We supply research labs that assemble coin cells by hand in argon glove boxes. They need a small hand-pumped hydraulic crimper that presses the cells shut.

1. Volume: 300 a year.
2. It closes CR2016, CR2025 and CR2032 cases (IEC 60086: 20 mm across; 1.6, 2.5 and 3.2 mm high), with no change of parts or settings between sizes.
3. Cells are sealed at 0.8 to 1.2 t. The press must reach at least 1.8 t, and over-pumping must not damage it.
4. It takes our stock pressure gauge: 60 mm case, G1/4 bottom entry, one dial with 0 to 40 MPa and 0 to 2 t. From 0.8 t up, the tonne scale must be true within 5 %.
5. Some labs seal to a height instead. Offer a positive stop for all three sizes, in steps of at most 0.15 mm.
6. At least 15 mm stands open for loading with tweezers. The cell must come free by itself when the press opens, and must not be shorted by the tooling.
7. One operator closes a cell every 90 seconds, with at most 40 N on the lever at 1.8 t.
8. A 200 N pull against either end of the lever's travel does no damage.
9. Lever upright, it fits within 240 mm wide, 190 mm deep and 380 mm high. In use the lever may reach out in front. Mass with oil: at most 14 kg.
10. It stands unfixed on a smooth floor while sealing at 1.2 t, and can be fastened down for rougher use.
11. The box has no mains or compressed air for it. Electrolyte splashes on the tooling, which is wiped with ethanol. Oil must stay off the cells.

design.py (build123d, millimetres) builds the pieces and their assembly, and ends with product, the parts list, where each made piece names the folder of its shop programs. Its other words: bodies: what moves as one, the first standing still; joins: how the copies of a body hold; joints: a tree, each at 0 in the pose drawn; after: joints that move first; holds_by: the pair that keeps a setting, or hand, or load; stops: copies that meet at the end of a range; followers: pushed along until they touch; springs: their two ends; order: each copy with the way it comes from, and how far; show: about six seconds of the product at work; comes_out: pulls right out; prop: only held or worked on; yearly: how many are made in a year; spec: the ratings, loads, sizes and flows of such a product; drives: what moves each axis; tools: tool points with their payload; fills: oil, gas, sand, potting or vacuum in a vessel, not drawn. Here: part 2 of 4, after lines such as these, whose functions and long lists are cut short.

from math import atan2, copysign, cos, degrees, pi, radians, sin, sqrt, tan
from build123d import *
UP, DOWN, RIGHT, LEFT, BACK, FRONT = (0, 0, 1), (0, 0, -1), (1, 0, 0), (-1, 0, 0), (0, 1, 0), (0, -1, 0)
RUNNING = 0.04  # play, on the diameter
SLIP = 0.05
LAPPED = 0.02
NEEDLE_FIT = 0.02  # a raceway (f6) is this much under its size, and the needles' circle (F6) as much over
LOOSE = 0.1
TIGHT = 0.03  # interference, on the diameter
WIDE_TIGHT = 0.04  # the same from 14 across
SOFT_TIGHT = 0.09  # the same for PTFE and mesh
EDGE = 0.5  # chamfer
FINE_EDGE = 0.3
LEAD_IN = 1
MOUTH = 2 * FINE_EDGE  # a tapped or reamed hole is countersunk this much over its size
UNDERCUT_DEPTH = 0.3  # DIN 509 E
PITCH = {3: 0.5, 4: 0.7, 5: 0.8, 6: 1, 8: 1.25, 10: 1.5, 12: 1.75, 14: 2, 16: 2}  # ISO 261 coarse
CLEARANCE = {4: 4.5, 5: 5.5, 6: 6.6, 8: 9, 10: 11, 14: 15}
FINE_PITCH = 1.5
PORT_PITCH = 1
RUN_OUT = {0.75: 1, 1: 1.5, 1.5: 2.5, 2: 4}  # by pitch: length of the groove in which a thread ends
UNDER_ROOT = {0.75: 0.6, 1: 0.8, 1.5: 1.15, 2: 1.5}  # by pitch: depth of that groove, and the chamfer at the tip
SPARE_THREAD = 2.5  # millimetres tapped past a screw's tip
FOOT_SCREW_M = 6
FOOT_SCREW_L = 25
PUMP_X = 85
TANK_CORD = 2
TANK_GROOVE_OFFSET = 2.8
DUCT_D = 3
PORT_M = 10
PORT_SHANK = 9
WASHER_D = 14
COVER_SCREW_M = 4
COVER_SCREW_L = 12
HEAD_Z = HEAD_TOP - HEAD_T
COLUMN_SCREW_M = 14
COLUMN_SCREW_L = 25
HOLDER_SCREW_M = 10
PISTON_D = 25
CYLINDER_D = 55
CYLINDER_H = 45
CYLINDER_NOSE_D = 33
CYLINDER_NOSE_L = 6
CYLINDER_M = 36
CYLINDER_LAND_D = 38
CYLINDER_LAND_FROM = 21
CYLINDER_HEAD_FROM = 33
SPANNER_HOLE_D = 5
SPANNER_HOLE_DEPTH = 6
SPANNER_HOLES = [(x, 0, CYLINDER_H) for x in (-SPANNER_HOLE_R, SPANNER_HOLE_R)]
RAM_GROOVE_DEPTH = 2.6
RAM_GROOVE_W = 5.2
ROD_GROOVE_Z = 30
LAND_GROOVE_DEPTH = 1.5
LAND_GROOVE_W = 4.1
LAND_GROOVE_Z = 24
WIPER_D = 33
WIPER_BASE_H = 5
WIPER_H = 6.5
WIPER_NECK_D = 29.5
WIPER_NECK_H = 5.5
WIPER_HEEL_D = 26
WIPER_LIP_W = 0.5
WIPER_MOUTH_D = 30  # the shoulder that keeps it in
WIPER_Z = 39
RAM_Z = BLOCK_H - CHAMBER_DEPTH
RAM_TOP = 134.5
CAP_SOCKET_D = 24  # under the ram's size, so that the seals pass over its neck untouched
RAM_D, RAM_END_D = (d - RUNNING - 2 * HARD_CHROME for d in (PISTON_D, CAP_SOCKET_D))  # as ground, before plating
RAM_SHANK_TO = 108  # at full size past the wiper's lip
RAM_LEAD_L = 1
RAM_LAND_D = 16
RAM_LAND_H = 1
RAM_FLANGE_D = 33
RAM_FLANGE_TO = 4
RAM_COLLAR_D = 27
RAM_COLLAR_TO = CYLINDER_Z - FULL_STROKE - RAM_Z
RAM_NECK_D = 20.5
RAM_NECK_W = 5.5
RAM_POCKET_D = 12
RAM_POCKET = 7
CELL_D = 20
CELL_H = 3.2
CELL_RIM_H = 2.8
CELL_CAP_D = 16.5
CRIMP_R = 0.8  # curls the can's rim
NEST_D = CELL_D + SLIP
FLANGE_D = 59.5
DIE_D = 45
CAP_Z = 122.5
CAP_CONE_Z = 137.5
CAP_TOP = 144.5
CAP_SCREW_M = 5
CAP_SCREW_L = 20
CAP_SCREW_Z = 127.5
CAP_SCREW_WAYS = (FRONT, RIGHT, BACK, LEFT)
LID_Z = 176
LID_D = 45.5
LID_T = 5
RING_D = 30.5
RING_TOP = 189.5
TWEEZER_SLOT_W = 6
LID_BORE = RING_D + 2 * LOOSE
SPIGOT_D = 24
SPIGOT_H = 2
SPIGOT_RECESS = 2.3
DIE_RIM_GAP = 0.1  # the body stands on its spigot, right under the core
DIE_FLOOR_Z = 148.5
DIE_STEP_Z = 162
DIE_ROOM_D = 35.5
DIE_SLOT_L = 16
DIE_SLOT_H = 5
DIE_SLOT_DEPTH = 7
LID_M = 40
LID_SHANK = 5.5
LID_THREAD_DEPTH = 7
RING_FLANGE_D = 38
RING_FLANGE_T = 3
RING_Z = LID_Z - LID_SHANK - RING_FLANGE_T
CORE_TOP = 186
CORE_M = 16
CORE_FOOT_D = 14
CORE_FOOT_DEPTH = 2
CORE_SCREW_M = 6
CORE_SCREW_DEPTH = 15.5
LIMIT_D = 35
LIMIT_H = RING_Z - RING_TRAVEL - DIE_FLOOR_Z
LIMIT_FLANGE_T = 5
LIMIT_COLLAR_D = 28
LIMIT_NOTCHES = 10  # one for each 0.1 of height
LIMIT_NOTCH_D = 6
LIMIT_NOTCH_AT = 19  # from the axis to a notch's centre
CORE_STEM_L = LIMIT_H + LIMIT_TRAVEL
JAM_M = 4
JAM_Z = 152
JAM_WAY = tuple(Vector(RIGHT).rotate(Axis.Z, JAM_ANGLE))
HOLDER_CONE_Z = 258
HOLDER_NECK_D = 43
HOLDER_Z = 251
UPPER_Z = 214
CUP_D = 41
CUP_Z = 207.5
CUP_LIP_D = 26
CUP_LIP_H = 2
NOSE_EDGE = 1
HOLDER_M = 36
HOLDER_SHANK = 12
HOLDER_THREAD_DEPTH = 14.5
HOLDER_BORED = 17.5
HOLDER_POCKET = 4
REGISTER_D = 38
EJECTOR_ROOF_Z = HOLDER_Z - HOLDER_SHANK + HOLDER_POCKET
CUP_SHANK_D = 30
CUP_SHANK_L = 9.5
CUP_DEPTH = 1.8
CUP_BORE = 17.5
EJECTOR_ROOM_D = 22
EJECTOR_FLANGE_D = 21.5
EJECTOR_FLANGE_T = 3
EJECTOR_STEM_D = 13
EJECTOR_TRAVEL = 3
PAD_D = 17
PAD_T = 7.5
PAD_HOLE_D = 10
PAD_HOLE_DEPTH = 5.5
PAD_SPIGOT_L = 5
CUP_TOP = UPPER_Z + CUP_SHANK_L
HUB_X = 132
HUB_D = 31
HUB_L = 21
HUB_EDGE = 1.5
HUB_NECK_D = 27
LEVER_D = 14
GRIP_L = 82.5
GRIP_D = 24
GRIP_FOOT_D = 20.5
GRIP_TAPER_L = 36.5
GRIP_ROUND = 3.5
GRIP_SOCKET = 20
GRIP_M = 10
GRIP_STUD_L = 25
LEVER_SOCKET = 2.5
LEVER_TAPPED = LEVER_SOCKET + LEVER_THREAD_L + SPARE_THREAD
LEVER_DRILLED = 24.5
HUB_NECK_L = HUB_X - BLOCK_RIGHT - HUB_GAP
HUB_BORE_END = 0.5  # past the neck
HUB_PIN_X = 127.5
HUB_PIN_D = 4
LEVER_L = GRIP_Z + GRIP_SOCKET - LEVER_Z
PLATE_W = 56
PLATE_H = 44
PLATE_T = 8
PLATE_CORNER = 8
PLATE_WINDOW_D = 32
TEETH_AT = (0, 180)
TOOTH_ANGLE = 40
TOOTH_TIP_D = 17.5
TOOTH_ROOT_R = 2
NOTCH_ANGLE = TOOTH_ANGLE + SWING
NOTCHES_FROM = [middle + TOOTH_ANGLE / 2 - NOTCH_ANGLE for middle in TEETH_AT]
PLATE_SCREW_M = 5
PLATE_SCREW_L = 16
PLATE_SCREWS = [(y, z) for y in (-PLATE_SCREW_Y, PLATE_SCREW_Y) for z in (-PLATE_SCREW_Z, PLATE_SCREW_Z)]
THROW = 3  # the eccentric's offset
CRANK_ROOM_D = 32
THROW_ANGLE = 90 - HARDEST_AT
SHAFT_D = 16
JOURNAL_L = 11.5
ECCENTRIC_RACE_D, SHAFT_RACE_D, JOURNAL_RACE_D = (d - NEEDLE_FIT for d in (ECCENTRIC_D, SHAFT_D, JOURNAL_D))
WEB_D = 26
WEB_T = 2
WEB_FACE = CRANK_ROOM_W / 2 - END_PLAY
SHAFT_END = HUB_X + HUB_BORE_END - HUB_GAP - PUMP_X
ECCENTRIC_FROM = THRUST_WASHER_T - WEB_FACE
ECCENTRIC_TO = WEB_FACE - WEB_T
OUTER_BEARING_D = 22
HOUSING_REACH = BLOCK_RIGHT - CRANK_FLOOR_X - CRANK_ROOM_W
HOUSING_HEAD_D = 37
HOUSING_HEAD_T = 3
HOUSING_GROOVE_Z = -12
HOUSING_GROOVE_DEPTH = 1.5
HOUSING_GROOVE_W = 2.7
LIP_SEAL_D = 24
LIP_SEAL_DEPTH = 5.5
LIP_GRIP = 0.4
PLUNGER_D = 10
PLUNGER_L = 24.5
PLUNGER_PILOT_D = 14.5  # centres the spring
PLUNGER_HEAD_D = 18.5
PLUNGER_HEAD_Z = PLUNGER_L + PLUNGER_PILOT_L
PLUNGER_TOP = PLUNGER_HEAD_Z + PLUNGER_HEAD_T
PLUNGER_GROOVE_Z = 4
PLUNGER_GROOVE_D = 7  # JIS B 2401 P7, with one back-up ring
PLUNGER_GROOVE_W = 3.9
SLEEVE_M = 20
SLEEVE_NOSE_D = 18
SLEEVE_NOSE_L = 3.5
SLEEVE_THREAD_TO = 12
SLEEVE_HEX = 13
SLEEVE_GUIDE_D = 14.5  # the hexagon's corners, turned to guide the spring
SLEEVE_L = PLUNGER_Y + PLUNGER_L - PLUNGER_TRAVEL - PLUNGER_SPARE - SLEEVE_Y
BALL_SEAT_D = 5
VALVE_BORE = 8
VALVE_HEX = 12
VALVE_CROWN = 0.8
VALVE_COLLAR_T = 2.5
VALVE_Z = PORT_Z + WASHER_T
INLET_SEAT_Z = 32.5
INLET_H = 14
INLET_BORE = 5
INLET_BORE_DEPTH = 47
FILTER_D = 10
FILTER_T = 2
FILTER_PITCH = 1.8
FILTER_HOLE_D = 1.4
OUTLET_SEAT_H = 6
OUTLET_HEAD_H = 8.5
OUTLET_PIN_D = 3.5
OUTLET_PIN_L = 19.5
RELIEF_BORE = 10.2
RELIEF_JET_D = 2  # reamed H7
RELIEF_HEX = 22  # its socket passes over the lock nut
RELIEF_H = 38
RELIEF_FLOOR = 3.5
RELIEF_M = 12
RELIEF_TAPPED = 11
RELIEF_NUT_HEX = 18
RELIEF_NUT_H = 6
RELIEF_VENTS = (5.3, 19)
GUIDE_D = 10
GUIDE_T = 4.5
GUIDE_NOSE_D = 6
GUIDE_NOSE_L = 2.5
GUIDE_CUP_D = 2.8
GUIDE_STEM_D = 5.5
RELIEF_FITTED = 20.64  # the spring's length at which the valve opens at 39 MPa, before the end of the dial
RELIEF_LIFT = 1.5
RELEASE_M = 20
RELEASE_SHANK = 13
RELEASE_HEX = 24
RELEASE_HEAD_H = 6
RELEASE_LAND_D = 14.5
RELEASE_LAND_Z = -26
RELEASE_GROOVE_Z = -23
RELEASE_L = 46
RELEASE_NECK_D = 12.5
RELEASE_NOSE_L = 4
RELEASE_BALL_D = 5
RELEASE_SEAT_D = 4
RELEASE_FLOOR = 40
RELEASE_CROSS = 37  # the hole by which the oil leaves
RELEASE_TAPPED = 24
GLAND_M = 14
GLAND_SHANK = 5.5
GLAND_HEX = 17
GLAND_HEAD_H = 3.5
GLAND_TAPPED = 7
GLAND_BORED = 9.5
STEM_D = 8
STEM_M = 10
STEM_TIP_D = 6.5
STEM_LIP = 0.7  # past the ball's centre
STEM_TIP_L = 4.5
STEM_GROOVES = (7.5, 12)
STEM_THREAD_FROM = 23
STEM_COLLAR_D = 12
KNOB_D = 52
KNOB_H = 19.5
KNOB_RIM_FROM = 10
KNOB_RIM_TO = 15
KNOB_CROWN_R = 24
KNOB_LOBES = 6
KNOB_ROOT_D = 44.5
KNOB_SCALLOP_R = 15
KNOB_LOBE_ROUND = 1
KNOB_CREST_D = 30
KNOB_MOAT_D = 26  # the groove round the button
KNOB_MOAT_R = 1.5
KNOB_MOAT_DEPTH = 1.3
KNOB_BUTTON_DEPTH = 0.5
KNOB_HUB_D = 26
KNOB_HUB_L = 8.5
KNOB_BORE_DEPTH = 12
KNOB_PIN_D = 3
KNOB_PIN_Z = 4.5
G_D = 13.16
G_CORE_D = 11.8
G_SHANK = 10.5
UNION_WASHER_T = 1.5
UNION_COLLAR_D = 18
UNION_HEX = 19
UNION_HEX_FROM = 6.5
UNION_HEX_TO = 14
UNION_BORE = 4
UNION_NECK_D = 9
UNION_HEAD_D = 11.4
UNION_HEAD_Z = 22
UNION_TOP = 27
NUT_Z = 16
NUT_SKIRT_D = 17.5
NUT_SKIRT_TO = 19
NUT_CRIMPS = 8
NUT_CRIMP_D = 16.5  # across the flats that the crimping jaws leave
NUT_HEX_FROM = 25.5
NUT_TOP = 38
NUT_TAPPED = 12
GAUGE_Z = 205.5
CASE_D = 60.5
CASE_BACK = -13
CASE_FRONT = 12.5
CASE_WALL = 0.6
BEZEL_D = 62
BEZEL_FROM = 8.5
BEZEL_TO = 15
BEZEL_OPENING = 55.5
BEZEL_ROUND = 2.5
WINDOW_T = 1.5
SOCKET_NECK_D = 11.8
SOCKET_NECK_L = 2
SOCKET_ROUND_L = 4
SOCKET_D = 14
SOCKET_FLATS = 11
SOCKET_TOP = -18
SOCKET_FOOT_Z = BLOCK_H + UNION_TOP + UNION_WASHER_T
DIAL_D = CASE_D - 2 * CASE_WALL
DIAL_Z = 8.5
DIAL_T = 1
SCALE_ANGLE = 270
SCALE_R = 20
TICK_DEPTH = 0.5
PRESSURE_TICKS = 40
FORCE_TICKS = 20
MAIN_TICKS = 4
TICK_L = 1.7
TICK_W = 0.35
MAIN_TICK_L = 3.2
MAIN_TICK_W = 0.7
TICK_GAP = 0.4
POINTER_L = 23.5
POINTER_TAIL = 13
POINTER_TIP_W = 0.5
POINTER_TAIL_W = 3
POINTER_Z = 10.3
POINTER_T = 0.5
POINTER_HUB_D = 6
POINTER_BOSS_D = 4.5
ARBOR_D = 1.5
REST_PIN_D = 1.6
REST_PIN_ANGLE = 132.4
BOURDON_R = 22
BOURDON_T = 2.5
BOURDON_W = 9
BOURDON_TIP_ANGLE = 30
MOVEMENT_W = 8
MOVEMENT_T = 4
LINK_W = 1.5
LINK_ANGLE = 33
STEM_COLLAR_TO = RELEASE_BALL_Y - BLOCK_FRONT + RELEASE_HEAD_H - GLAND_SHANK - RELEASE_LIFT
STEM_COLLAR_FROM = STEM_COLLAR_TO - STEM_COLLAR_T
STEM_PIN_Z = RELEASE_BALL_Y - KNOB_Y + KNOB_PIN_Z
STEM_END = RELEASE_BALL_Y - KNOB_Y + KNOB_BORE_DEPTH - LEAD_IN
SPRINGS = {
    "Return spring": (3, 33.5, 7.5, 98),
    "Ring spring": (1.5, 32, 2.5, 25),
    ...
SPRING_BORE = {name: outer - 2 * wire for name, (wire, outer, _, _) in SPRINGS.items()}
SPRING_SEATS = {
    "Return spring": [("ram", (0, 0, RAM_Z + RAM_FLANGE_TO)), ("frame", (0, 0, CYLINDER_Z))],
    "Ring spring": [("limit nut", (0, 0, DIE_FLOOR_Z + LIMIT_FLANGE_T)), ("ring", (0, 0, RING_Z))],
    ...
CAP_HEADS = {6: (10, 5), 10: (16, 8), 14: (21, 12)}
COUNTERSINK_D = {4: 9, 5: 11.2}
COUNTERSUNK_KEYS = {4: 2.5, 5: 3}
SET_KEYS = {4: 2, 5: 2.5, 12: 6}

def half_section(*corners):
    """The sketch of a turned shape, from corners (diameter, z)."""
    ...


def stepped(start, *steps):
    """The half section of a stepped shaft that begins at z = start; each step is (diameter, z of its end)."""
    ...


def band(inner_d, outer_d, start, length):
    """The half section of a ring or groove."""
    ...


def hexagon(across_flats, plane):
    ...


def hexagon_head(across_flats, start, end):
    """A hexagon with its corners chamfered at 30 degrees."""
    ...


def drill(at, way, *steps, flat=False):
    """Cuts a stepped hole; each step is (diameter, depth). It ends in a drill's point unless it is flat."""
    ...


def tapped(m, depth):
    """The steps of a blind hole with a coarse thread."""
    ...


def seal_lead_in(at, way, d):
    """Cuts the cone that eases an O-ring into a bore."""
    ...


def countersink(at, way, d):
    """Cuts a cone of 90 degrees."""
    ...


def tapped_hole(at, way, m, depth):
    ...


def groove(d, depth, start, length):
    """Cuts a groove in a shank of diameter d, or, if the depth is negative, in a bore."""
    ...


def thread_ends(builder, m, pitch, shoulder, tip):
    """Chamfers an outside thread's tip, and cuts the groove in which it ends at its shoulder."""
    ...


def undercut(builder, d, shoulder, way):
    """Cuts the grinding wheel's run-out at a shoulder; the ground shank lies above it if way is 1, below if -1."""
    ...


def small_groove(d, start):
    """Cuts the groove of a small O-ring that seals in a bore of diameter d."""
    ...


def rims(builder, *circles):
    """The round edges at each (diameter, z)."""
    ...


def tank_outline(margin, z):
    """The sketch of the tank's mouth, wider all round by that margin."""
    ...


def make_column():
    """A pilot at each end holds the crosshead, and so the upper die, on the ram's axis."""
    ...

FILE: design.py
# Cylinder and ram


def make_cylinder():
    """Screws into the block, where its land centres it, and guides and seals the ram."""
    land, head = CYLINDER_LAND_D - RUNNING, CYLINDER_D - 2 * LOOSE
    with BuildPart() as cylinder:
        revolve(stepped(0, (CYLINDER_NOSE_D, CYLINDER_NOSE_L), (CYLINDER_M, CYLINDER_LAND_FROM), (land, CYLINDER_HEAD_FROM), (head, CYLINDER_H)), Axis.Z)
        thread_ends(cylinder, CYLINDER_M, FINE_PITCH, CYLINDER_LAND_FROM, CYLINDER_NOSE_L)
        drill((0, 0, 0), UP, (PISTON_D, CYLINDER_H))
        drill((0, 0, WIPER_Z), UP, (WIPER_D, WIPER_BASE_H), (WIPER_MOUTH_D, CYLINDER_H - WIPER_Z))
        chamfer(rims(cylinder, (land, CYLINDER_LAND_FROM), (head, CYLINDER_H)), EDGE)
        chamfer(rims(cylinder, (CYLINDER_NOSE_D, 0), (PISTON_D, 0), (WIPER_MOUTH_D, CYLINDER_H)), FINE_EDGE)
        groove(CYLINDER_LAND_D, LAND_GROOVE_DEPTH, LAND_GROOVE_Z, LAND_GROOVE_W)
        groove(PISTON_D, -RAM_GROOVE_DEPTH, ROD_GROOVE_Z, RAM_GROOVE_W)
        for mouth in SPANNER_HOLES:
            drill(mouth, DOWN, (SPANNER_HOLE_D, SPANNER_HOLE_DEPTH))
    return cylinder.part


def make_ram():
    """Its flange carries the return spring, and its collar meets the cylinder at full stroke if the dies are out."""
    top, end = RAM_TOP - RAM_Z, RAM_SHANK_TO + RAM_LEAD_L
    with BuildPart() as ram:
        revolve(stepped(0, (RAM_LAND_D, RAM_LAND_H), (RAM_FLANGE_D, RAM_FLANGE_TO), (RAM_COLLAR_D, RAM_COLLAR_TO), (RAM_END_D, top)), Axis.Z)
        revolve(half_section((0, RAM_COLLAR_TO), (RAM_D, RAM_COLLAR_TO), (RAM_D, RAM_SHANK_TO), (RAM_END_D, end), (0, end)), Axis.Z)
        chamfer(rims(ram, (RAM_FLANGE_D, RAM_LAND_H), (RAM_END_D, top)), EDGE)
        undercut(ram, RAM_D, RAM_COLLAR_TO, 1)
        groove(CAP_SOCKET_D, (CAP_SOCKET_D - RAM_NECK_D) / 2, CAP_SCREW_Z - RAM_Z - RAM_NECK_W / 2, RAM_NECK_W)
        drill((0, 0, top), DOWN, (RAM_POCKET_D, RAM_POCKET))
        countersink((0, 0, top), DOWN, RAM_POCKET_D + MOUTH)
    return ram.part


# Lower die


def make_ram_cap():
    height = CAP_TOP - CAP_Z
    with BuildPart() as cap:
        revolve(half_section((0, 0), (FLANGE_D, 0), (FLANGE_D, CAP_CONE_Z - CAP_Z), (DIE_D, height), (0, height)), Axis.Z)
        drill((0, 0, 0), UP, (CAP_SOCKET_D, RAM_TOP - CAP_Z), (CLEARANCE[CORE_SCREW_M], height))
        drill((0, 0, height), DOWN, (SPIGOT_D, SPIGOT_RECESS), flat=True)
        chamfer(rims(cap, (FLANGE_D, 0), (CAP_SOCKET_D, 0)), EDGE)
        chamfer(rims(cap, (SPIGOT_D, height)), FINE_EDGE)
        for way in CAP_SCREW_WAYS:
            drill((0, 0, CAP_SCREW_Z - CAP_Z), way, (CAP_SCREW_M, FLANGE_D))
    return cap.part


def make_lower_die_body():
    height, floor, spigot = LID_Z - CAP_TOP, DIE_FLOOR_Z - CAP_TOP, SPIGOT_D - RUNNING
    with BuildPart() as body:
        revolve(stepped(-SPIGOT_RECESS, (spigot, DIE_RIM_GAP), (DIE_D, height)), Axis.Z)
        drill(
            (0, 0, height), DOWN,
            (LID_M, LID_THREAD_DEPTH),
            (LID_M - PORT_PITCH, LID_Z - DIE_STEP_Z),
            (DIE_ROOM_D, LID_Z - DIE_FLOOR_Z),
            (CLEARANCE[CORE_SCREW_M], height + SPIGOT_RECESS),
        )
        chamfer(rims(body, (DIE_D, height), (spigot, -SPIGOT_RECESS)), EDGE)
        drill((0, 0, floor), DOWN, (CORE_FOOT_D, CORE_FOOT_DEPTH), flat=True)
        chamfer(rims(body, (LID_M, height), (CORE_FOOT_D, floor)), FINE_EDGE)
        # At the back: the jam screw's hole, and a slot that drains the die and lets a key turn the limit nut
        drill((0, 0, JAM_Z - CAP_TOP), JAM_WAY, (JAM_M, DIE_D))
        with BuildSketch(Plane((0, DIE_D / 2, floor + DIE_SLOT_H / 2), x_dir=RIGHT, z_dir=FRONT)):
            SlotOverall(DIE_SLOT_L, DIE_SLOT_H)
        extrude(amount=DIE_SLOT_DEPTH, mode=Mode.SUBTRACT)
    return body.part


def make_die_lid():
    with BuildPart() as lid:
        revolve(stepped(-LID_SHANK, (LID_M, 0), (LID_D, LID_T)), Axis.Z)
        thread_ends(lid, LID_M, PORT_PITCH, 0, -LID_SHANK)
        drill((0, 0, LID_T), DOWN, (LID_BORE, LID_T + LID_SHANK))
        chamfer(rims(lid, (LID_D, 0), (LID_BORE, -LID_SHANK)), EDGE)
        chamfer(rims(lid, (LID_D, LID_T), (LID_BORE, LID_T)), FINE_EDGE)
    return lid.part


def make_die_core():
    """Its foot is centred by the recess in which it stands."""
    foot, top = CORE_FOOT_D - RUNNING, CORE_TOP - DIE_FLOOR_Z
    with BuildPart() as core:
        revolve(stepped(-CORE_FOOT_DEPTH, (foot, EDGE), (CORE_M, CORE_STEM_L), (CELL_D, top)), Axis.Z)
        thread_ends(core, CORE_M, PORT_PITCH, CORE_STEM_L, EDGE)
        chamfer(rims(core, (foot, -CORE_FOOT_DEPTH), (CELL_D, CORE_STEM_L), (CELL_D, top)), FINE_EDGE)
        tapped_hole((0, 0, -CORE_FOOT_DEPTH), UP, CORE_SCREW_M, CORE_SCREW_DEPTH)
    return core.part


def make_locating_ring():
    """Its bore is the nest for IEC 60086 CR2016, CR2025 and CR2032 cells."""
    height = RING_TOP - RING_Z
    with BuildPart() as ring:
        revolve(stepped(0, (RING_FLANGE_D, RING_FLANGE_T), (RING_D, height)), Axis.Z)
        drill((0, 0, height), DOWN, (NEST_D, height))
        chamfer(rims(ring, (NEST_D, height), (NEST_D, 0)), EDGE)
        chamfer(rims(ring, (RING_D, height), (RING_FLANGE_D, 0), (RING_FLANGE_D, RING_FLANGE_T)), FINE_EDGE)
        fillet(rims(ring, (RING_D, RING_FLANGE_T)), EDGE)
        # A slot on each side lets tweezers grip the cell, down to the core's top
        with Locations((0, 0, height)):
            Box(RING_FLANGE_D, TWEEZER_SLOT_W, RING_TOP - CORE_TOP, align=(Align.CENTER, Align.CENTER, Align.MAX), mode=Mode.SUBTRACT)
    return ring.part


def make_limit_nut():
    """Down on the die's floor it only guards the empty dies, and every size of cell is sealed by the gauge.
    Turned up, it stops the locating ring at a set height: its thread takes the force, and the jam screw in a notch keeps it from turning."""
    with BuildPart() as nut:
        revolve(stepped(0, (LIMIT_D, LIMIT_FLANGE_T), (LIMIT_COLLAR_D, LIMIT_H)), Axis.Z)
        Hole(CORE_M / 2)
        chamfer(rims(nut, (LIMIT_D, 0), (CORE_M, 0), (LIMIT_COLLAR_D, LIMIT_H), (CORE_M, LIMIT_H)), FINE_EDGE)
        with PolarLocations(LIMIT_NOTCH_AT, LIMIT_NOTCHES):
            Hole(LIMIT_NOTCH_D / 2)
    return nut.part


# Upper die


def make_upper_holder():
    """Its spigot centres it in the crosshead, and the register above its thread centres the die."""
    height, spigot, register = HEAD_Z - HOLDER_Z, SPIGOT_D - RUNNING, REGISTER_D - RUNNING
    with BuildPart() as holder:
        revolve(half_section((0, 0), (HOLDER_NECK_D, 0), (FLANGE_D, HOLDER_CONE_Z - HOLDER_Z), (FLANGE_D, height), (0, height)), Axis.Z)
        revolve(stepped(-HOLDER_SHANK, (HOLDER_M, -SPIGOT_H), (register, 0), (spigot, height + SPIGOT_H)), Axis.Z)
        thread_ends(holder, HOLDER_M, FINE_PITCH, -SPIGOT_H, -HOLDER_SHANK)
        chamfer(rims(holder, (register, -SPIGOT_H)), FINE_EDGE)
        drill((0, 0, -HOLDER_SHANK), UP, (EJECTOR_ROOM_D, HOLDER_POCKET), flat=True)
        chamfer(rims(holder, (FLANGE_D, height), (spigot, height + SPIGOT_H)), EDGE)
        # Tapped right through: with the die taken down, its own screw drives the ejector against a stuck cell
        drill((0, 0, height + SPIGOT_H), DOWN, (HOLDER_SCREW_M, height + SPIGOT_H + HOLDER_SHANK))
        countersink((0, 0, height + SPIGOT_H), DOWN, HOLDER_SCREW_M + MOUTH)
    return holder.part


def make_upper_die_body():
    height = HOLDER_Z - UPPER_Z
    with BuildPart() as body:
        revolve(band(EJECTOR_ROOM_D, DIE_D, 0, height), Axis.Z)
        drill((0, 0, height), DOWN, (REGISTER_D, SPIGOT_RECESS), (HOLDER_M, HOLDER_THREAD_DEPTH), (HOLDER_M - FINE_PITCH, HOLDER_BORED), flat=True)
        drill((0, 0, 0), UP, (CUP_SHANK_D, CUP_SHANK_L + EDGE), flat=True)
        chamfer(rims(body, (DIE_D, 0)), NOSE_EDGE)
        chamfer(rims(body, (DIE_D, height), (CUP_SHANK_D, 0)), EDGE)
        chamfer(rims(body, (REGISTER_D, height), (HOLDER_M, height - SPIGOT_RECESS)), FINE_EDGE)
    return body.part


def make_sealing_cup():
    """The radius at the end of its bore curls the can's rim over the gasket."""
    height, shank = CUP_TOP - CUP_Z, CUP_SHANK_D + WIDE_TIGHT
    with BuildPart() as cup:
        revolve(stepped(0, (CUP_LIP_D, CUP_LIP_H), (CUP_D, UPPER_Z - CUP_Z), (shank, height)), Axis.Z)
        drill((0, 0, 0), UP, (NEST_D, CUP_DEPTH), (CUP_BORE, height))
        fillet(rims(cup, (NEST_D, CUP_DEPTH)), CRIMP_R)
        fillet(rims(cup, (CUP_LIP_D, CUP_LIP_H)), EDGE)
        chamfer(rims(cup, (CUP_D, CUP_LIP_H)), NOSE_EDGE)
        chamfer(rims(cup, (NEST_D, 0), (CUP_LIP_D, 0)), FINE_EDGE)
        chamfer(rims(cup, (shank, height), (CUP_BORE, height)), EDGE)
        undercut(cup, shank, UPPER_Z - CUP_Z, 1)
    return cup.part


def make_ejector():
    foot, spigot = CUP_Z + PAD_T, PAD_HOLE_D + SOFT_TIGHT
    flange, top = CUP_TOP - foot, EJECTOR_ROOF_Z - EJECTOR_TRAVEL - foot
    with BuildPart() as ejector:
        revolve(stepped(0, (CUP_BORE - LOOSE, flange), (EJECTOR_FLANGE_D, flange + EJECTOR_FLANGE_T), (EJECTOR_STEM_D, top)), Axis.Z)
        # The spigot is knurled to grip the pad, and drawn smooth
        revolve(stepped(-PAD_SPIGOT_L, (spigot, 0)), Axis.Z)
        chamfer(rims(ejector, (spigot, -PAD_SPIGOT_L), (CUP_BORE - LOOSE, 0), (EJECTOR_STEM_D, top)), EDGE)
    return ejector.part


def make_insulating_pad():
    """Keeps the ejector from shorting the cell's cap to its can."""
    with BuildPart() as pad:
        revolve(stepped(0, (PAD_D, PAD_T)), Axis.Z)
        drill((0, 0, PAD_T), DOWN, (PAD_HOLE_D, PAD_HOLE_DEPTH), flat=True)
        countersink((0, 0, PAD_T), DOWN, PAD_HOLE_D + MOUTH)
        chamfer(rims(pad, (PAD_D, 0), (PAD_D, PAD_T)), EDGE)
    return pad.part


# Pump and lever


def raceway(d, start, shoulder):
    """A ground seat of the shaft about its own axis, with the part of the shoulder into which its undercut runs."""
    with BuildPart() as seat:
        revolve(stepped(start, (d, shoulder), (d + 2 * UNDERCUT_DEPTH + LOOSE, shoulder + WEB_T)), Axis.Z)
        undercut(seat, d, shoulder, -1)
    return seat.part


def make_eccentric_shaft():
    """Needles run on its journal, eccentric and shank. It lies between the thrust washer and, with its web, the housing."""
    end, off_centre = ECCENTRIC_FROM - JOURNAL_L, Vector(THROW, 0).rotate(Axis.Z, THROW_ANGLE)
    journal, eccentric = raceway(JOURNAL_RACE_D, end, ECCENTRIC_FROM), raceway(ECCENTRIC_RACE_D, ECCENTRIC_FROM, ECCENTRIC_TO)
    tip, clear = ECCENTRIC_RACE_D - 2 * EDGE, ECCENTRIC_RACE_D + 2 * EDGE
    lead_in = half_section((clear, ECCENTRIC_FROM - LEAD_IN), (tip, ECCENTRIC_FROM - LEAD_IN), (tip, ECCENTRIC_FROM), (clear, ECCENTRIC_FROM + 2 * EDGE))
    with BuildPart() as shaft:
        revolve(stepped(ECCENTRIC_TO, (WEB_D, WEB_FACE), (SHAFT_RACE_D, SHAFT_END)), Axis.Z)
        undercut(shaft, SHAFT_RACE_D, WEB_FACE, 1)
        with Locations(off_centre):
            add(eccentric)
        add(journal)
        revolve(Pos(off_centre) * lead_in, Axis(off_centre, UP), mode=Mode.SUBTRACT)
        chamfer(rims(shaft, (JOURNAL_RACE_D, end), (SHAFT_RACE_D, SHAFT_END)), EDGE)
        drill((0, SHAFT_D, HUB_PIN_X - PUMP_X), FRONT, (HUB_PIN_D, 2 * SHAFT_D))
    return shaft.part


def make_shaft_housing():
    """A cartridge for the outer bearing and the seal. With the stop plate off, it pulls out with the shaft."""
    pilot = CRANK_ROOM_D - SLIP
    with BuildPart() as housing:
        revolve(stepped(-HOUSING_REACH, (pilot, -HOUSING_HEAD_T), (HOUSING_HEAD_D, 0)), Axis.Z)
        drill((0, 0, 0), DOWN, (LIP_SEAL_D, LIP_SEAL_DEPTH), (OUTER_BEARING_D, HOUSING_REACH))
        chamfer(rims(housing, (pilot, -HOUSING_REACH), (HOUSING_HEAD_D, 0), (LIP_SEAL_D, 0)), EDGE)
        chamfer(rims(housing, (OUTER_BEARING_D, -HOUSING_REACH)), FINE_EDGE)
        groove(CRANK_ROOM_D, HOUSING_GROOVE_DEPTH, HOUSING_GROOVE_Z, HOUSING_GROOVE_W)
    return housing.part


def make_stop_plate():
    """Holds the shaft housing in. Its teeth end the lever's swing both ways, so that a hard pull never reaches the eccentric."""
    tooth = band(TOOTH_TIP_D, PLATE_H, 0, PLATE_T)
    with BuildPart() as plate:
        with BuildSketch():
            RectangleRounded(PLATE_W, PLATE_H, PLATE_CORNER)
            Circle(PLATE_WINDOW_D / 2, mode=Mode.SUBTRACT)
        extrude(amount=PLATE_T)
        for middle in TEETH_AT:
            revolve(tooth.rotate(Axis.Z, middle - TOOTH_ANGLE / 2), Axis.Z, TOOTH_ANGLE)
        _, roots, *_ = plate.edges().filter_by(Axis.Z).group_by(SortBy.DISTANCE)
        fillet(roots, TOOTH_ROOT_R)
        with Locations(*[(x, y, PLATE_T) for x, y in PLATE_SCREWS]):
            CounterSinkHole(CLEARANCE[PLATE_SCREW_M] / 2, COUNTERSINK_D[PLATE_SCREW_M] / 2, counter_sink_angle=90)
    return plate.part


def make_pump_sleeve():
    with BuildPart() as sleeve:
        revolve(stepped(SLEEVE_THREAD_TO, (SLEEVE_GUIDE_D, SLEEVE_L)), Axis.Z)
        chamfer(rims(sleeve, (SLEEVE_GUIDE_D, SLEEVE_L)), EDGE)
        extrude(hexagon(SLEEVE_HEX, Plane.XY), SLEEVE_L, mode=Mode.INTERSECT)
        revolve(stepped(0, (SLEEVE_NOSE_D, SLEEVE_NOSE_L), (SLEEVE_M, SLEEVE_THREAD_TO)), Axis.Z)
        drill((0, 0, 0), UP, (PLUNGER_D, SLEEVE_L))
        chamfer(rims(sleeve, (SLEEVE_M, SLEEVE_NOSE_L), (SLEEVE_M, SLEEVE_THREAD_TO)), EDGE)
        seal_lead_in((0, 0, SLEEVE_L), DOWN, PLUNGER_D)
    return sleeve.part


def make_plunger():
    shank = PLUNGER_D - LAPPED
    with BuildPart() as plunger:
        revolve(stepped(0, (shank, PLUNGER_L), (PLUNGER_PILOT_D, PLUNGER_HEAD_Z), (PLUNGER_HEAD_D, PLUNGER_TOP)), Axis.Z)
        chamfer(rims(plunger, (shank, 0), (PLUNGER_PILOT_D, PLUNGER_L), (PLUNGER_HEAD_D, PLUNGER_TOP)), FINE_EDGE)
        fillet(rims(plunger, (PLUNGER_PILOT_D, PLUNGER_HEAD_Z)), EDGE)
        groove(PLUNGER_D, (PLUNGER_D - PLUNGER_GROOVE_D) / 2, PLUNGER_GROOVE_Z, PLUNGER_GROOVE_W)
        undercut(plunger, shank, PLUNGER_L, -1)
    return plunger.part


def make_lever_hub():
    """Two notches in its neck leave the lugs that meet the stop plate's teeth."""
    notch = band(SHAFT_D / 2, HUB_D, -HUB_NECK_L, PLATE_T)
    with BuildPart() as hub:
        revolve(stepped(-HUB_NECK_L, (HUB_NECK_D, 0), (HUB_D, HUB_L)), Axis.Z)
        drill((0, 0, -HUB_NECK_L), UP, (SHAFT_D, HUB_NECK_L + HUB_BORE_END), flat=True)
        chamfer(rims(hub, (HUB_D, 0), (HUB_D, HUB_L)), HUB_EDGE)
        chamfer(rims(hub, (SHAFT_D, -HUB_NECK_L), (HUB_NECK_D, -HUB_NECK_L)), EDGE)
        for start in NOTCHES_FROM:
            revolve(notch.rotate(Axis.Z, start), Axis.Z, NOTCH_ANGLE, mode=Mode.SUBTRACT)
        drill((0, HUB_D / 2, HUB_L / 2), FRONT, (LEVER_D + LOOSE, LEVER_SOCKET), (LEVER_D, LEVER_TAPPED), (LEVER_D - FINE_PITCH, LEVER_DRILLED))
        drill((0, HUB_D / 2, HUB_PIN_X - HUB_X), FRONT, (HUB_PIN_D, HUB_D))
    return hub.part


def make_lever():
    """Screws into the hub like a stud, to the end of its own thread."""
    with BuildPart() as lever:
        revolve(stepped(0, (LEVER_D, LEVER_L), (GRIP_M, LEVER_L + GRIP_STUD_L)), Axis.Z)
        thread_ends(lever, GRIP_M, PITCH[GRIP_M], LEVER_L, LEVER_L + GRIP_STUD_L)
        chamfer(rims(lever, (LEVER_D, 0)), UNDER_ROOT[FINE_PITCH])
        chamfer(rims(lever, (LEVER_D, LEVER_L)), EDGE)
    return lever.part


def make_grip():
    with BuildPart() as grip:
        revolve(half_section((0, 0), (GRIP_FOOT_D, 0), (GRIP_D, GRIP_TAPER_L), (GRIP_D, GRIP_L), (0, GRIP_L)), Axis.Z)
        fillet(rims(grip, (GRIP_D, GRIP_L)), GRIP_ROUND)
        fillet(rims(grip, (GRIP_FOOT_D, 0)), LEAD_IN)
        drill((0, 0, 0), UP, (LEVER_D + LOOSE, GRIP_SOCKET), *tapped(GRIP_M, GRIP_SOCKET + GRIP_STUD_L + SPARE_THREAD))
    return grip.part


# Valves


def collared_head(height):
    """A hexagon on the collar of DIN 3852-1 form A, which covers the whole copper washer."""
    with BuildPart() as head:
        revolve(stepped(0, (WASHER_D, height)), Axis.Z)
        chamfer(rims(head, (WASHER_D, height)), VALVE_CROWN)
        extrude(hexagon(VALVE_HEX, Plane.XY), height, mode=Mode.INTERSECT)
        revolve(stepped(0, (WASHER_D, VALVE_COLLAR_T)), Axis.Z)
    return head.part


def make_inlet_tube():
    """Holds the filter at its top, and seats the inlet ball at its foot."""
    foot = INLET_SEAT_Z - VALVE_Z
    with BuildPart() as tube:
        revolve(stepped(foot, (VALVE_BORE - LOOSE, -PORT_SHANK), (PORT_M, 0)), Axis.Z)
        thread_ends(tube, PORT_M, PORT_PITCH, 0, -PORT_SHANK)
        add(collared_head(INLET_H))
        chamfer(rims(tube, (VALVE_BORE - LOOSE, foot)), EDGE)
        drill((0, 0, INLET_H), DOWN, (FILTER_D, FILTER_T), (INLET_BORE, INLET_BORE_DEPTH))
        drill((0, 0, foot), UP, (DUCT_D, INLET_H - foot - INLET_BORE_DEPTH))
        countersink((0, 0, foot), UP, BALL_SEAT_D)
    return tube.part


def make_outlet_seat():
    outside = VALVE_BORE + TIGHT
    with BuildPart() as seat:
        revolve(half_section((DUCT_D, 0), (outside - MOUTH, 0), (outside, LEAD_IN), (outside, OUTLET_SEAT_H), (DUCT_D, OUTLET_SEAT_H)), Axis.Z)
        countersink((0, 0, OUTLET_SEAT_H), DOWN, BALL_SEAT_D)
    return seat.part


def make_outlet_plug():
    """Its pin guides the spring and limits the ball's lift."""
    with BuildPart() as plug:
        revolve(stepped(-OUTLET_PIN_L, (OUTLET_PIN_D, -PORT_SHANK), (PORT_M, 0)), Axis.Z)
        thread_ends(plug, PORT_M, PORT_PITCH, 0, -PORT_SHANK)
        add(collared_head(OUTLET_HEAD_H))
        chamfer(rims(plug, (OUTLET_PIN_D, -OUTLET_PIN_L)), EDGE)
    return plug.part


def make_relief_body():
    """The ball seats on the edge at which the reamed jet meets the nitrided and lapped floor."""
    with BuildPart() as body:
        revolve(stepped(-PORT_SHANK, (PORT_M, 0)), Axis.Z)
        thread_ends(body, PORT_M, PORT_PITCH, 0, -PORT_SHANK)
        add(hexagon_head(RELIEF_HEX, 0, RELIEF_H))
        countersink((0, 0, RELIEF_H), DOWN, RELIEF_M + MOUTH)
        drill((0, 0, RELIEF_H), DOWN, (RELIEF_M, RELIEF_TAPPED), (RELIEF_BORE, RELIEF_H - RELIEF_FLOOR), flat=True)
        drill((0, 0, -PORT_SHANK), UP, (DUCT_D, PORT_SHANK))
        drill((0, 0, 0), UP, (RELIEF_JET_D, RELIEF_FLOOR))
        for z in RELIEF_VENTS:
            drill((0, RELIEF_HEX / 2, z), FRONT, (DUCT_D, RELIEF_HEX))
    return body.part


def make_relief_guide():
    top = GUIDE_T + RELIEF_FITTED - RELIEF_LIFT
    with BuildPart() as guide:
        revolve(stepped(0, (GUIDE_NOSE_D, GUIDE_NOSE_L), (GUIDE_D, GUIDE_T), (GUIDE_STEM_D, top)), Axis.Z)
        chamfer(rims(guide, (GUIDE_NOSE_D, 0), (GUIDE_STEM_D, top)), EDGE)
        countersink((0, 0, 0), UP, GUIDE_CUP_D)
    return guide.part


def make_release_body():
    """Its nose seals on a copper washer; oil leaves the seat by the cross hole and the room round its neck, which an O-ring shuts."""
    land = RELEASE_LAND_D - SLIP
    nose, neck = (WASHER_D, RELEASE_NOSE_L - RELEASE_L), (RELEASE_NECK_D, RELEASE_LAND_Z)
    gland_seat = (GLAND_M, GLAND_TAPPED), (GLAND_M - PORT_PITCH, GLAND_BORED)
    with BuildPart() as body:
        revolve(stepped(-RELEASE_L, nose, neck, (land, -RELEASE_SHANK), (RELEASE_M, EDGE)), Axis.Z)
        thread_ends(body, RELEASE_M, FINE_PITCH, EDGE, -RELEASE_SHANK)
        chamfer(rims(body, (land, RELEASE_LAND_Z)), EDGE)
        add(hexagon_head(RELEASE_HEX, EDGE, RELEASE_HEAD_H))
        small_groove(RELEASE_LAND_D, RELEASE_GROOVE_Z)
        drill((0, 0, RELEASE_HEAD_H), DOWN, *gland_seat, *tapped(STEM_M, RELEASE_TAPPED))
        countersink((0, 0, RELEASE_HEAD_H), DOWN, GLAND_M + MOUTH)
        drill((0, 0, RELEASE_HEAD_H), DOWN, (STEM_D, RELEASE_HEAD_H + RELEASE_FLOOR), flat=True)
        drill((0, 0, -RELEASE_L), UP, (DUCT_D, RELEASE_L - RELEASE_FLOOR))
        countersink((0, 0, -RELEASE_FLOOR), DOWN, RELEASE_SEAT_D)
        drill((0, RELEASE_NECK_D, -RELEASE_CROSS), FRONT, (DUCT_D, 2 * RELEASE_NECK_D))
    return body.part


def make_release_gland():
    """Stops the stem's collar after half a turn, so that the stem cannot be screwed out under pressure."""
    with BuildPart() as gland:
        revolve(stepped(-GLAND_SHANK, (GLAND_M, 0)), Axis.Z)
        thread_ends(gland, GLAND_M, PORT_PITCH, 0, -GLAND_SHANK)
        add(hexagon_head(GLAND_HEX, 0, GLAND_HEAD_H))
        Hole((STEM_D + LOOSE) / 2)
        countersink((0, 0, -GLAND_SHANK), UP, STEM_D + MOUTH)
    return gland.part

def make_release_stem():
    """The origin is the centre of the ball in its tip."""
    shank = STEM_D - SLIP
    thread, collar = (STEM_M, STEM_COLLAR_FROM), (STEM_COLLAR_D, STEM_COLLAR_TO)
    with BuildPart() as stem:
        revolve(stepped(-STEM_LIP, (STEM_TIP_D, STEM_TIP_L), (shank, STEM_THREAD_FROM), thread, collar, (shank, STEM_END)), Axis.Z)
        chamfer(rims(stem, (shank, STEM_TIP_L), (STEM_M, STEM_THREAD_FROM), (shank, STEM_END)), EDGE)
        groove(STEM_M, UNDER_ROOT[PITCH[STEM_M]], STEM_COLLAR_FROM, -RUN_OUT[PITCH[STEM_M]])
        for z in STEM_GROOVES:
            small_groove(STEM_D, z)
        drill((0, 0, -STEM_LIP), UP, (RELEASE_BALL_D - TIGHT, STEM_LIP + RELEASE_BALL_D / 2), flat=True)
        drill((STEM_D, 0, STEM_PIN_Z), LEFT, (KNOB_PIN_D, 2 * STEM_D))
    return stem.part


def make_release_knob():
    rim, crest = (KNOB_D / 2, KNOB_RIM_TO), (KNOB_CREST_D / 2, KNOB_H)
    with BuildPart() as knob:
        with BuildSketch(Plane.XZ):
            with BuildLine():
                Polyline(crest, (0, KNOB_H), (0, 0), (KNOB_HUB_D / 2, 0), (KNOB_HUB_D / 2, KNOB_HUB_L), (KNOB_D / 2, KNOB_RIM_FROM), rim)
                RadiusArc(rim, crest, -KNOB_CROWN_R)
            make_face()
        revolve(axis=Axis.Z)
        with BuildSketch() as lobes:
            Circle(KNOB_D / 2)
            with PolarLocations(KNOB_ROOT_D / 2 + KNOB_SCALLOP_R, KNOB_LOBES):
                Circle(KNOB_SCALLOP_R, mode=Mode.SUBTRACT)
            fillet(lobes.vertices(), KNOB_LOBE_ROUND)
        extrude(amount=KNOB_H, mode=Mode.INTERSECT)
        drill((0, 0, KNOB_H), DOWN, (KNOB_MOAT_D, KNOB_BUTTON_DEPTH), flat=True)
        with Locations((0, 0, KNOB_H - KNOB_MOAT_DEPTH + KNOB_MOAT_R)):
            Torus(KNOB_MOAT_D / 2, KNOB_MOAT_R, mode=Mode.SUBTRACT)
        drill((0, 0, 0), UP, (STEM_D, KNOB_BORE_DEPTH))
        countersink((0, 0, 0), UP, STEM_D + MOUTH)
        drill((KNOB_HUB_D, 0, KNOB_PIN_Z), LEFT, (KNOB_PIN_D, 2 * KNOB_HUB_D))
    return knob.part


# Springs


def fitted_length(name):
    (_, start), (_, end) = SPRING_SEATS[name]
    return (Vector(end) - Vector(start)).length


def make_spring(name):
    # Drawn as the tube in which its coils lie
    with BuildPart() as spring:
        revolve(band(SPRING_BORE[name], SPRINGS[name][1], 0, fitted_length(name)), Axis.Z)
    return spring.part


# Bought gauge and its swivel union


def make_union_standpipe():
    with BuildPart() as pipe:
        revolve(stepped(-G_SHANK, (G_D, UNION_WASHER_T), (UNION_COLLAR_D, UNION_HEX_FROM), (UNION_NECK_D, UNION_HEAD_Z), (UNION_HEAD_D, UNION_TOP)), Axis.Z)
        add(hexagon_head(UNION_HEX, UNION_HEX_FROM, UNION_HEX_TO))
        chamfer(rims(pipe, (G_D, -G_SHANK)), LEAD_IN)
        drill((0, 0, UNION_TOP), DOWN, (UNION_BORE, UNION_TOP + G_SHANK))
    return pipe.part


def make_union_nut():
    with BuildPart() as nut:
        skirt = (NUT_SKIRT_D, NUT_Z), (NUT_SKIRT_D, NUT_SKIRT_TO), (UNION_HEX - EDGE, UNION_HEAD_Z), (UNION_HEX - EDGE, NUT_HEX_FROM)
        revolve(half_section((0, NUT_Z), *skirt, (0, NUT_HEX_FROM)), Axis.Z)
        add(hexagon_head(UNION_HEX, NUT_HEX_FROM, NUT_TOP))
        chamfer(rims(nut, (NUT_SKIRT_D, NUT_Z)), FINE_EDGE)
        with BuildSketch(Plane.XY.offset(NUT_Z)), PolarLocations(NUT_CRIMP_D / 2, NUT_CRIMPS):
            Rectangle(NUT_SKIRT_D, NUT_SKIRT_D, align=(Align.MIN, Align.CENTER))
        extrude(amount=NUT_SKIRT_TO - NUT_Z, mode=Mode.SUBTRACT)
        drill((0, 0, NUT_TOP), DOWN, (G_D, NUT_TAPPED), (G_CORE_D, NUT_TOP - UNION_HEAD_Z), (UNION_NECK_D + LOOSE, NUT_TOP))
    return nut.part


def socket_square(plane):
    """The sketch of the gauge's spanner square, whose corners stay round."""
    with BuildSketch(plane) as sketch:
        Circle(SOCKET_D / 2)
        Rectangle(SOCKET_FLATS, SOCKET_FLATS, rotation=45, mode=Mode.INTERSECT)
    return sketch.sketch


def make_gauge_socket():
    """The origin is the middle of the case."""
    foot = SOCKET_FOOT_Z - GAUGE_Z
    neck = foot + G_SHANK + SOCKET_NECK_L
    with BuildPart() as socket:
        revolve(stepped(foot, (G_D, foot + G_SHANK), (SOCKET_NECK_D, neck), (SOCKET_D, SOCKET_TOP)), Axis.Z)
        chamfer(rims(socket, (G_D, foot), (SOCKET_D, neck)), EDGE)
        with BuildSketch(Plane.XY.offset(neck + SOCKET_ROUND_L)), PolarLocations(SOCKET_FLATS / 2, 4, 45):
            Rectangle(SOCKET_D, SOCKET_D, align=(Align.MIN, Align.CENTER))
        extrude(amount=SOCKET_TOP - neck, mode=Mode.SUBTRACT)
        drill((0, 0, foot), UP, (DUCT_D, -BOURDON_R - foot))
    return socket.part


def make_gauge_case():
    with BuildPart() as case:
        revolve(stepped(CASE_BACK, (CASE_D, CASE_FRONT)), Axis.Z)
        fillet(rims(case, (CASE_D, CASE_BACK)), BEZEL_ROUND)
        offset(amount=-CASE_WALL, openings=case.faces().sort_by(Axis.Z)[-1])
        extrude(socket_square(Plane.XZ), CASE_D, mode=Mode.SUBTRACT)
    return case.part


def make_gauge_bezel():
    with BuildPart() as bezel:
        revolve(band(BEZEL_OPENING, BEZEL_D, BEZEL_FROM, BEZEL_TO - BEZEL_FROM), Axis.Z)
        fillet(rims(bezel, (BEZEL_D, BEZEL_TO)), BEZEL_ROUND)
        drill((0, 0, 0), UP, (CASE_D, CASE_FRONT), (DIAL_D, CASE_FRONT + WINDOW_T), flat=True)
    return bezel.part


def make_gauge_dial():
    """Outer scale 0 to 40 MPa, inner scale 0 to 2 t."""
    start = 90 - SCALE_ANGLE / 2
    scales = (SCALE_R + TICK_GAP, Align.MIN, PRESSURE_TICKS), (SCALE_R - TICK_GAP, Align.MAX, FORCE_TICKS)
    with BuildPart() as dial:
        revolve(band(2 * ARBOR_D, DIAL_D, 0, DIAL_T), Axis.Z)
        with BuildSketch(Plane.XY.offset(DIAL_T)):
            for radius, side, count in scales:
                with PolarLocations(radius, count + 1, start, SCALE_ANGLE, endpoint=True):
                    Rectangle(TICK_L, TICK_W, align=(side, Align.CENTER))
                with PolarLocations(radius, MAIN_TICKS + 1, start, SCALE_ANGLE, endpoint=True):
                    Rectangle(MAIN_TICK_L, MAIN_TICK_W, align=(side, Align.CENTER))
        extrude(amount=-TICK_DEPTH, mode=Mode.SUBTRACT)
        for radius, _, _ in scales:
            arc = band(2 * radius - TICK_W, 2 * radius + TICK_W, DIAL_T - TICK_DEPTH, TICK_DEPTH)
            revolve(arc.rotate(Axis.Z, start), Axis.Z, SCALE_ANGLE, mode=Mode.SUBTRACT)
        with BuildSketch():
            with PolarLocations(SCALE_R, 1, 90 + REST_PIN_ANGLE):
                Circle(REST_PIN_D / 2)
        extrude(amount=POINTER_Z + 2 * POINTER_T - DIAL_Z)
    return dial.part


def make_gauge_pointer():
    with BuildPart() as pointer:
        with BuildSketch(Plane.XY.offset(POINTER_Z)):
            tip, tail = POINTER_TIP_W / 2, POINTER_TAIL_W / 2
            Polygon((-tail, -POINTER_TAIL), (tail, -POINTER_TAIL), (tip, POINTER_L), (-tip, POINTER_L), align=None)
            Circle(POINTER_HUB_D / 2)
        extrude(amount=POINTER_T)
        revolve(stepped(POINTER_Z, (POINTER_BOSS_D, POINTER_Z + 2 * POINTER_T)), Axis.Z)
        revolve(stepped(-MOVEMENT_T / 2, (ARBOR_D - SLIP, POINTER_Z + 3 * POINTER_T)), Axis.Z)
    return pointer.part


def make_gauge_works():
    # Bourdon tube, link and sector movement as one shape
    tip = Vector(BOURDON_R, 0).rotate(Axis.Z, LINK_ANGLE)
    with BuildPart() as works:
        with BuildSketch(Plane.XZ.rotated((0, 0, BOURDON_TIP_ANGLE))):
            with Locations((BOURDON_R, 0)):
                SlotOverall(BOURDON_W, BOURDON_T, rotation=90)
        revolve(axis=Axis.Z, revolution_arc=270 - BOURDON_TIP_ANGLE)
        with BuildSketch():
            SlotCenterPoint((0, SOCKET_TOP / 2), (0, 0), MOVEMENT_W)
            SlotCenterPoint((tip + Vector(0, SOCKET_TOP / 2)) / 2, tip, LINK_W)
            Circle(ARBOR_D / 2, mode=Mode.SUBTRACT)
        extrude(amount=MOVEMENT_T / 2, both=True)
        extrude(socket_square(Plane.XZ.offset(-SOCKET_TOP)), CASE_D, mode=Mode.SUBTRACT)
    return works.part


# Standard parts and the cell


def make_cap_screw(m, length):
    head_d, key = CAP_HEADS[m]
    with BuildPart() as screw:
        revolve(stepped(-length, (m, 0), (head_d, m)), Axis.Z)
        chamfer(rims(screw, (m, -length), (head_d, m)), EDGE)
        extrude(hexagon(key, Plane.XY.offset(m)), -0.55 * m, mode=Mode.SUBTRACT)
    return screw.part


def make_set_screw(m, length):
    with BuildPart() as screw:
        revolve(stepped(-length, (m, 0)), Axis.Z)
        chamfer(rims(screw, (m, -length)), EDGE)
        chamfer(rims(screw, (m, 0)), FINE_EDGE)
        extrude(hexagon(SET_KEYS[m], Plane.XY), -0.6 * m, mode=Mode.SUBTRACT)
    return screw.part


def make_countersunk_screw(m, length):
    head_h = (COUNTERSINK_D[m] - m) / 2
    with BuildPart() as screw:
        revolve(half_section((0, -length), (m, -length), (m, -head_h), (COUNTERSINK_D[m], 0), (0, 0)), Axis.Z)
        extrude(hexagon(COUNTERSUNK_KEYS[m], Plane.XY), -0.7 * head_h, mode=Mode.SUBTRACT)
    return screw.part


def make_screw_plug(m, shank, head_d, head_h, key):
    with BuildPart() as plug:
        revolve(stepped(-shank, (m, 0), (head_d, head_h)), Axis.Z)
        chamfer(rims(plug, (m, -shank), (head_d, head_h)), EDGE)
        extrude(hexagon(key, Plane.XY.offset(head_h)), -0.75 * key, mode=Mode.SUBTRACT)
    return plug.part


def make_relief_nut():
    with BuildPart() as nut:
        add(hexagon_head(RELIEF_NUT_HEX, 0, RELIEF_NUT_H))
        Hole(RELIEF_M / 2)
    return nut.part


def make_split_ring(bore, outside, length, slit):
    """A back-up ring or spring pin."""
    with BuildPart() as ring:
        revolve(band(bore, outside, 0, length), Axis.Z)
        Box(outside, slit, length, align=(Align.MIN, Align.CENTER, Align.MIN), mode=Mode.SUBTRACT)
    return ring.part


def make_spring_pin(d, length):
    """ISO 8752, as it sits in its hole."""
    return make_split_ring(0.6 * d, d + 2 * TIGHT, length, d / 10)


def make_washer(bore, outside, thickness):
    with BuildPart() as washer:
        revolve(band(bore, outside, 0, thickness), Axis.Z)
    return washer.part


def make_needle_bearing(bore, outside, width):
    # Outer ring, cage and needles as one ring
    with BuildPart() as bearing:
        revolve(band(bore + NEEDLE_FIT, outside, 0, width), Axis.Z)
        chamfer(bearing.edges().filter_by(GeomType.CIRCLE), FINE_EDGE)
    return bearing.part


def make_wiper():
    """Its base snaps into the groove, and its sloping lip sheds outward what it scrapes off the ram."""
    lip = PISTON_D - LIP_GRIP
    base = (WIPER_HEEL_D, 0), (WIPER_D, 0), (WIPER_D, WIPER_BASE_H), (WIPER_NECK_D, WIPER_BASE_H), (WIPER_NECK_D, WIPER_NECK_H)
    with BuildPart() as wiper:
        revolve(half_section(*base, (lip + 2 * WIPER_LIP_W, WIPER_H), (lip, WIPER_H), (WIPER_HEEL_D, WIPER_H / 2)), Axis.Z)
    return wiper.part


def make_lip_seal(bore, outside, width):
    """Only the lip, at z = 0, grips the shaft; the heel stands clear."""
    wall, heel = (outside - bore) / 4, bore + 3 * LIP_GRIP
    with BuildPart() as seal:
        revolve(half_section((bore, 0), (outside, 0), (outside, width), (heel, width), (heel, width / 2)), Axis.Z)
        revolve(half_section((bore + wall, 0), (outside - wall, 0), ((bore + outside) / 2, width / 2)), Axis.Z, mode=Mode.SUBTRACT)
    return seal.part


def make_o_ring(bore, cord):
    with BuildPart() as ring:
        Torus((bore + cord) / 2, cord / 2)
    return ring.part


def make_tank_o_ring():
    """A round O-ring, as it lies in the groove round the tank's mouth."""
    path = tank_outline(TANK_GROOVE_OFFSET, 0).wire()
    with BuildPart() as ring:
        with BuildSketch(Plane(path @ 0, x_dir=UP, z_dir=path % 0)):
            Circle(TANK_CORD / 2)
        sweep(path=path)
    return ring.part


def make_ball(d):
    with BuildPart() as ball:
        Sphere(d / 2)
    return ball.part


def make_gauge_window():
    with BuildPart() as window:
        revolve(stepped(0, (DIAL_D, WINDOW_T)), Axis.Z)
    return window.part


def make_oil_filter():
    # The mesh is drawn as a few holes
    with BuildPart() as mesh:
        revolve(stepped(0, (FILTER_D + SOFT_TIGHT, FILTER_T)), Axis.Z)
        with GridLocations(FILTER_PITCH, FILTER_PITCH, 3, 3):
            Hole(FILTER_HOLE_D / 2)
    return mesh.part


def make_coin_cell():
    # Can, gasket and cap as one shape, with the rim already curled
    with BuildPart() as cell:
        revolve(stepped(0, (CELL_D, CELL_RIM_H), (CELL_CAP_D, CELL_H)), Axis.Z)
        fillet(rims(cell, (CELL_D, CELL_RIM_H)), CRIMP_R)
    return cell.part


# Places


def up(x, y, z, turn=0):
    return Location((x, y, z), (0, 0, turn))


def facing(way, x, y, z):
    """A place whose z points that way; its y points up if the way is level."""
    across = Vector(UP).cross(Vector(way))
    return Plane((x, y, z), x_dir=across if across.length else RIGHT, z_dir=way).location


def spring_place(name):
    (_, start), (_, end) = SPRING_SEATS[name]
    return facing((Vector(end) - Vector(start)).normalized(), *start)


if __name__ == "__main__":
    column, column_screw = make_column(), make_cap_screw(COLUMN_SCREW_M, COLUMN_SCREW_L)
    cover_screw, plate_screw = make_countersunk_screw(COVER_SCREW_M, COVER_SCREW_L), make_countersunk_screw(PLATE_SCREW_M, PLATE_SCREW_L)
    cap_screw = make_set_screw(CAP_SCREW_M, CAP_SCREW_L)
    foot_screw = make_cap_screw(FOOT_SCREW_M, FOOT_SCREW_L)
